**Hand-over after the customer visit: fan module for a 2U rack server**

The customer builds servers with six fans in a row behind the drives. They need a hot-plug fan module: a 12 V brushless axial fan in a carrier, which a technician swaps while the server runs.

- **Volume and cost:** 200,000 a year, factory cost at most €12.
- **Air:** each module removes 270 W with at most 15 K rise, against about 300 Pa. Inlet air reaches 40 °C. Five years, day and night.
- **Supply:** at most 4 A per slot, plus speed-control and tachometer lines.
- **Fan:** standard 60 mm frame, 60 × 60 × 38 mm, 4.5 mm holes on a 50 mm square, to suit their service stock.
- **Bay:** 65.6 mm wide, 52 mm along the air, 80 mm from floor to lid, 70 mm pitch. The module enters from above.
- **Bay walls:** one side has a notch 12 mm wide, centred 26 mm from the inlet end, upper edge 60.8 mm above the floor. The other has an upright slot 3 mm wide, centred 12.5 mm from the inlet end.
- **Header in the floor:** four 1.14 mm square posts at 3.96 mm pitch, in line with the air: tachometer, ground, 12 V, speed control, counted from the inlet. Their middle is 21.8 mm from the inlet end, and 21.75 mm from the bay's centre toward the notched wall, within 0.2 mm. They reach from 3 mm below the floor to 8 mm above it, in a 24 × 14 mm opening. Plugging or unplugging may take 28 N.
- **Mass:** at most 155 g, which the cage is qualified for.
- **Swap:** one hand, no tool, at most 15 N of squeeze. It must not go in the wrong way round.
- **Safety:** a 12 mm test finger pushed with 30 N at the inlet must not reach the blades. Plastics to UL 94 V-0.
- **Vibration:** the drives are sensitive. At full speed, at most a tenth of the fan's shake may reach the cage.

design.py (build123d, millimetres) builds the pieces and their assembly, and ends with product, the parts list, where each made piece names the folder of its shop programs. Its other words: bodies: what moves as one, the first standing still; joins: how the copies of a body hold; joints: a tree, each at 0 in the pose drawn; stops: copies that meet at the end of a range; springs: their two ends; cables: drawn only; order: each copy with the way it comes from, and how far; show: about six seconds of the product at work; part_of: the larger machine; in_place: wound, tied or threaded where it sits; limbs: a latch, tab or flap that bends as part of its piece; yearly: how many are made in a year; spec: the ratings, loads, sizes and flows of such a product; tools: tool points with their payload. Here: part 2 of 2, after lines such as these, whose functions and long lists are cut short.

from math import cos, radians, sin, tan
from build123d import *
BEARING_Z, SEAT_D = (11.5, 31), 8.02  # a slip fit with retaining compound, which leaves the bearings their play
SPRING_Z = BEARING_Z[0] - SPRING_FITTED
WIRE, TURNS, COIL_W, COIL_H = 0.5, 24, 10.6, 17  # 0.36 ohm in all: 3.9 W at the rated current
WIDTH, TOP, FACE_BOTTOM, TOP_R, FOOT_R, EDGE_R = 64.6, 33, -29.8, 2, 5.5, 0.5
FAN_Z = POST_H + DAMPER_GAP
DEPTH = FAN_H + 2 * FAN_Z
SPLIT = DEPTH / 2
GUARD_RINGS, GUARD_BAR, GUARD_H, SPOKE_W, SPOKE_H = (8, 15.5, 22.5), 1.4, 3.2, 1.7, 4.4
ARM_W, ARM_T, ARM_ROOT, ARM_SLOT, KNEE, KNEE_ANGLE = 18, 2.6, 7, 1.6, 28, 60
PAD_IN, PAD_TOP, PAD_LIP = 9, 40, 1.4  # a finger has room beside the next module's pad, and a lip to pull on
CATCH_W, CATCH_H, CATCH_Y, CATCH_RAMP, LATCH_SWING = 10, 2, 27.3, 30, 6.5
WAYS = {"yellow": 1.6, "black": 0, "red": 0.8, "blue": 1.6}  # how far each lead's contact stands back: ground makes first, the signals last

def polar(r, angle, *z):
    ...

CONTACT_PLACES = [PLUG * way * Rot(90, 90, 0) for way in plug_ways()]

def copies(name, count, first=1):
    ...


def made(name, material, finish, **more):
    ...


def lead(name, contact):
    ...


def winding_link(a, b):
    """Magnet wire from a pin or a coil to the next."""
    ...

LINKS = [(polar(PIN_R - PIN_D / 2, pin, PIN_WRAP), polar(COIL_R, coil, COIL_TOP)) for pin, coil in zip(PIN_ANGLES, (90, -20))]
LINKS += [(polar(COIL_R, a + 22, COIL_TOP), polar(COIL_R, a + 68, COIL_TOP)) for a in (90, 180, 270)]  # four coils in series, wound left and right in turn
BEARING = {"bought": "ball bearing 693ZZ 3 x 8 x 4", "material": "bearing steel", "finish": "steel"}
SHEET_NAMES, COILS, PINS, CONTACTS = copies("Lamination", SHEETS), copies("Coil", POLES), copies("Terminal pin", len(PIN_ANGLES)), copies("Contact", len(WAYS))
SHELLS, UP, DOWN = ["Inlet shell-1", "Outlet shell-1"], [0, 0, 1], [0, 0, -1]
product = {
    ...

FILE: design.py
    "pieces": {
        **made("Inlet shell", "PC-ABS V0", "#1e2023 plastic"),
        **made("Outlet shell", "PC-ABS V0", "#1e2023 plastic"),
        **made("Latch", "PC-ABS V0", "#8c2340 plastic"),
        **made("Grip", "PC-ABS V0", "#2c3036 plastic"),
        **made("Damping pin", "silicone", "#3a3a3e rubber"),
        **made("Plug housing", "PA6 V0", "black plastic"),
        **made("Contact", "phosphor bronze", "gold", flexible=True, set=True),
        **made("Frame", "PBT-GF30 V0", "#30333b plastic"),
        **made("Bearing tube", "brass C360", "brass"),
        **made("Label", "PET", "#c4ccd8 plastic"),
        **made("Lamination", "electrical steel M400-50A", "steel"),
        **made("Insulator", "PA6 V0", "white plastic"),
        **made("Driver board", "FR4", "green"),
        **made("Impeller", "PBT-GF30 V0", "#141416 plastic"),
        **made("Rotor cup", "steel DC01", "zinc steel"),
        **made("Shaft", "stainless steel 420", "steel"),
        **made("Preload spring", "spring steel", "steel"),
        "Coil": {"bought": f"enamelled copper winding wire {WIRE}, class F, {TURNS} turns", "material": "copper", "finish": "copper", "grams": 1.8},
        "Terminal pin": {"bought": "knurled terminal pin 1 x 5.5, tinned brass", "material": "brass", "finish": "tin", "grams": 0.04},
        "Magnet ring": {"bought": "bonded ferrite ring magnet 29.9 x 26 x 14, four poles, 0.27 T", "material": "bonded ferrite", "finish": "dark grey", "grams": 9},
        "Bearing outer ring": {**BEARING, "grams": 0.6},
        "Bearing inner ring": {**BEARING, "grams": 0.2},
        "Clip": {"bought": "DIN6799 2.3"},
    },
    "bodies": {"carrier": [], "rotor": ["Impeller-1", "Rotor cup-1", "Magnet ring-1", "Shaft-1", "Preload spring-1", "Clip-1", *copies("Bearing inner ring", 2)]},
    "joins": [
        ["Outlet shell-1", "Inlet shell-1", "snap"],
        *[[plate, s, "snap"] for plate in ("Latch-1", "Grip-1") for s in SHELLS],
        *[[pin, other, "snap"] for k, pin in enumerate(copies("Damping pin", 8)) for other in ("Frame-1", SHELLS[k // 4])],
        *[[c, "Plug housing-1", "snap"] for c in CONTACTS],
        ["Frame-1", "Bearing tube-1", "overmould"], ["Label-1", "Frame-1", "glue"],
        *[[a, b, "press"] for a, b in zip(SHEET_NAMES, SHEET_NAMES[1:])],
        *[[s, "Bearing tube-1", "glue"] for s in SHEET_NAMES],
        *[[c, i, "tie"] for c in COILS for i in copies("Insulator", 2)],
        *[[p, "Insulator-2", "press"] for p in PINS], *[[p, "Driver board-1", "solder"] for p in PINS],
        *[[r, "Bearing tube-1", "glue"] for r in copies("Bearing outer ring", 2)],
        ["Impeller-1", "Rotor cup-1", "overmould"], ["Impeller-1", "Shaft-1", "overmould"],
        ["Magnet ring-1", "Rotor cup-1", "glue"], ["Clip-1", "Shaft-1", "snap"],
    ],
    "joints": [{"name": "spin", "type": "hinge", "on": "carrier", "moves": "rotor", "at": [0, 0, SPLIT], "axis": DOWN}],
    # The arm and the plate at its root bend in a curve, and let go with about 10 N at the pad
    "limbs": [{"name": "latch", "of": "Latch-1", "box": [[-CATCH_H - 1, ARM_ROOT, -ARM_W / 2 - 0.5], [PAD_IN + ARM_T + 1, PAD_TOP + 1, ARM_W / 2 + 0.5]],
               "at": [(ARM_T - WIDTH) / 2, ARM_ROOT, SPLIT], "axis": DOWN, "range": [0, LATCH_SWING]}],
    "stops": [{"joint": "latch", "at": LATCH_SWING, "between": ["latch", "Outlet shell-1"]}],
    "springs": [{"copy": "Preload spring-1", "from": ["rotor", [0, 0, FAN_Z + SPRING_Z]], "to": ["rotor", [0, 0, FAN_Z + BEARING_Z[0]]]}],
    "cables": [*[lead(*way) for way in zip(WAYS, CONTACT_PLACES)], *[winding_link(*ends) for ends in LINKS]],
    # The die stacks the laminations; impeller and frame are moulded round their inserts, not slid on; the leads are soldered to the
    # board before the stator goes in; the damping pins are drawn in by their tails
    "order": [
        {"group": "stator", "steps": [
            {"put": SHEET_NAMES[:1]}, *[{"put": [s], "from": UP, "travel": 5} for s in SHEET_NAMES[1:]],
            {"put": ["Insulator-1"], "from": DOWN, "travel": 10}, {"put": ["Insulator-2"], "from": UP, "travel": 10},
            {"put": PINS, "from": UP, "travel": 8}, *[{"put": [c], "in_place": "wound"} for c in COILS],
            {"put": ["Driver board-1"], "from": UP, "travel": 8}]},
        {"group": "rotor", "steps": [
            {"put": ["Rotor cup-1", "Shaft-1"]}, {"put": ["Impeller-1"], "from": DOWN, "travel": 25},
            {"put": ["Magnet ring-1"], "from": UP, "travel": 30}, {"put": ["Preload spring-1"], "from": UP, "travel": 32}]},
        {"group": "fan", "steps": [
            {"put": ["Bearing tube-1"]}, {"put": ["Frame-1"], "from": UP, "travel": 38}, {"put": ["@stator"], "from": DOWN, "travel": 32},
            {"put": ["Bearing outer ring-1", "Bearing inner ring-1"], "from": DOWN, "travel": 18},
            {"put": ["Bearing outer ring-2", "Bearing inner ring-2"], "from": UP, "travel": 10},
            {"put": ["@rotor"], "from": DOWN, "travel": 40},
            {"put": ["Clip-1"], "path": [[-3.9, 0, 0], [0, 0, 6]]}, {"put": ["Label-1"], "from": UP, "travel": 5},
            {"put": copies("Damping pin", 4), "from": DOWN, "travel": 10}, {"put": copies("Damping pin", 4, 5), "from": UP, "travel": 10}]},
        {"group": "plug", "steps": [{"put": ["Plug housing-1"]}, {"put": CONTACTS, "from": [0, 1, 0], "travel": 15}]},
        {"put": ["Inlet shell-1"]}, {"put": ["@fan", "@plug"], "from": UP, "travel": 30},
        {"put": ["Outlet shell-1"], "from": UP, "travel": 40},
        {"put": ["Latch-1"], "from": [-1, 0, 0], "travel": 12}, {"put": ["Grip-1"], "from": [1, 0, 0], "travel": 12},
    ],
    "show": [{"move": {"spin": 1800}, "seconds": 4, "steady": True}, {"move": {"latch": LATCH_SWING}, "seconds": 1}, {"move": {"latch": 0}, "seconds": 1}],
    "spec": {"size": [None, None, DEPTH], "grams": 138, "volts": 12, "watts": 39.6, "mates": [["Frame-1", "fan 60"]],
             "swap": {"pull": [0, 1, 0], "grip": "Grip-1", "release": "latch", "tools": False},
             "loads": [{"on": "Grip-1", "newtons": 28, "way": [0, 1, 0]}, {"on": "Plug housing-1", "newtons": 28, "way": [0, 1, 0]},  # unplugging and plugging in
                       {"on": "Inlet shell-1", "newtons": 30, "way": UP, "at": list(polar(GUARD_RINGS[-1], 22.5, 0))}],  # a finger on the guard
             "air": {"in": DOWN, "watts": 270, "rise": 15},  # its share of the server's heat
             "amps": {"Contact-2": 3.3, "Contact-3": 3.3}},
}
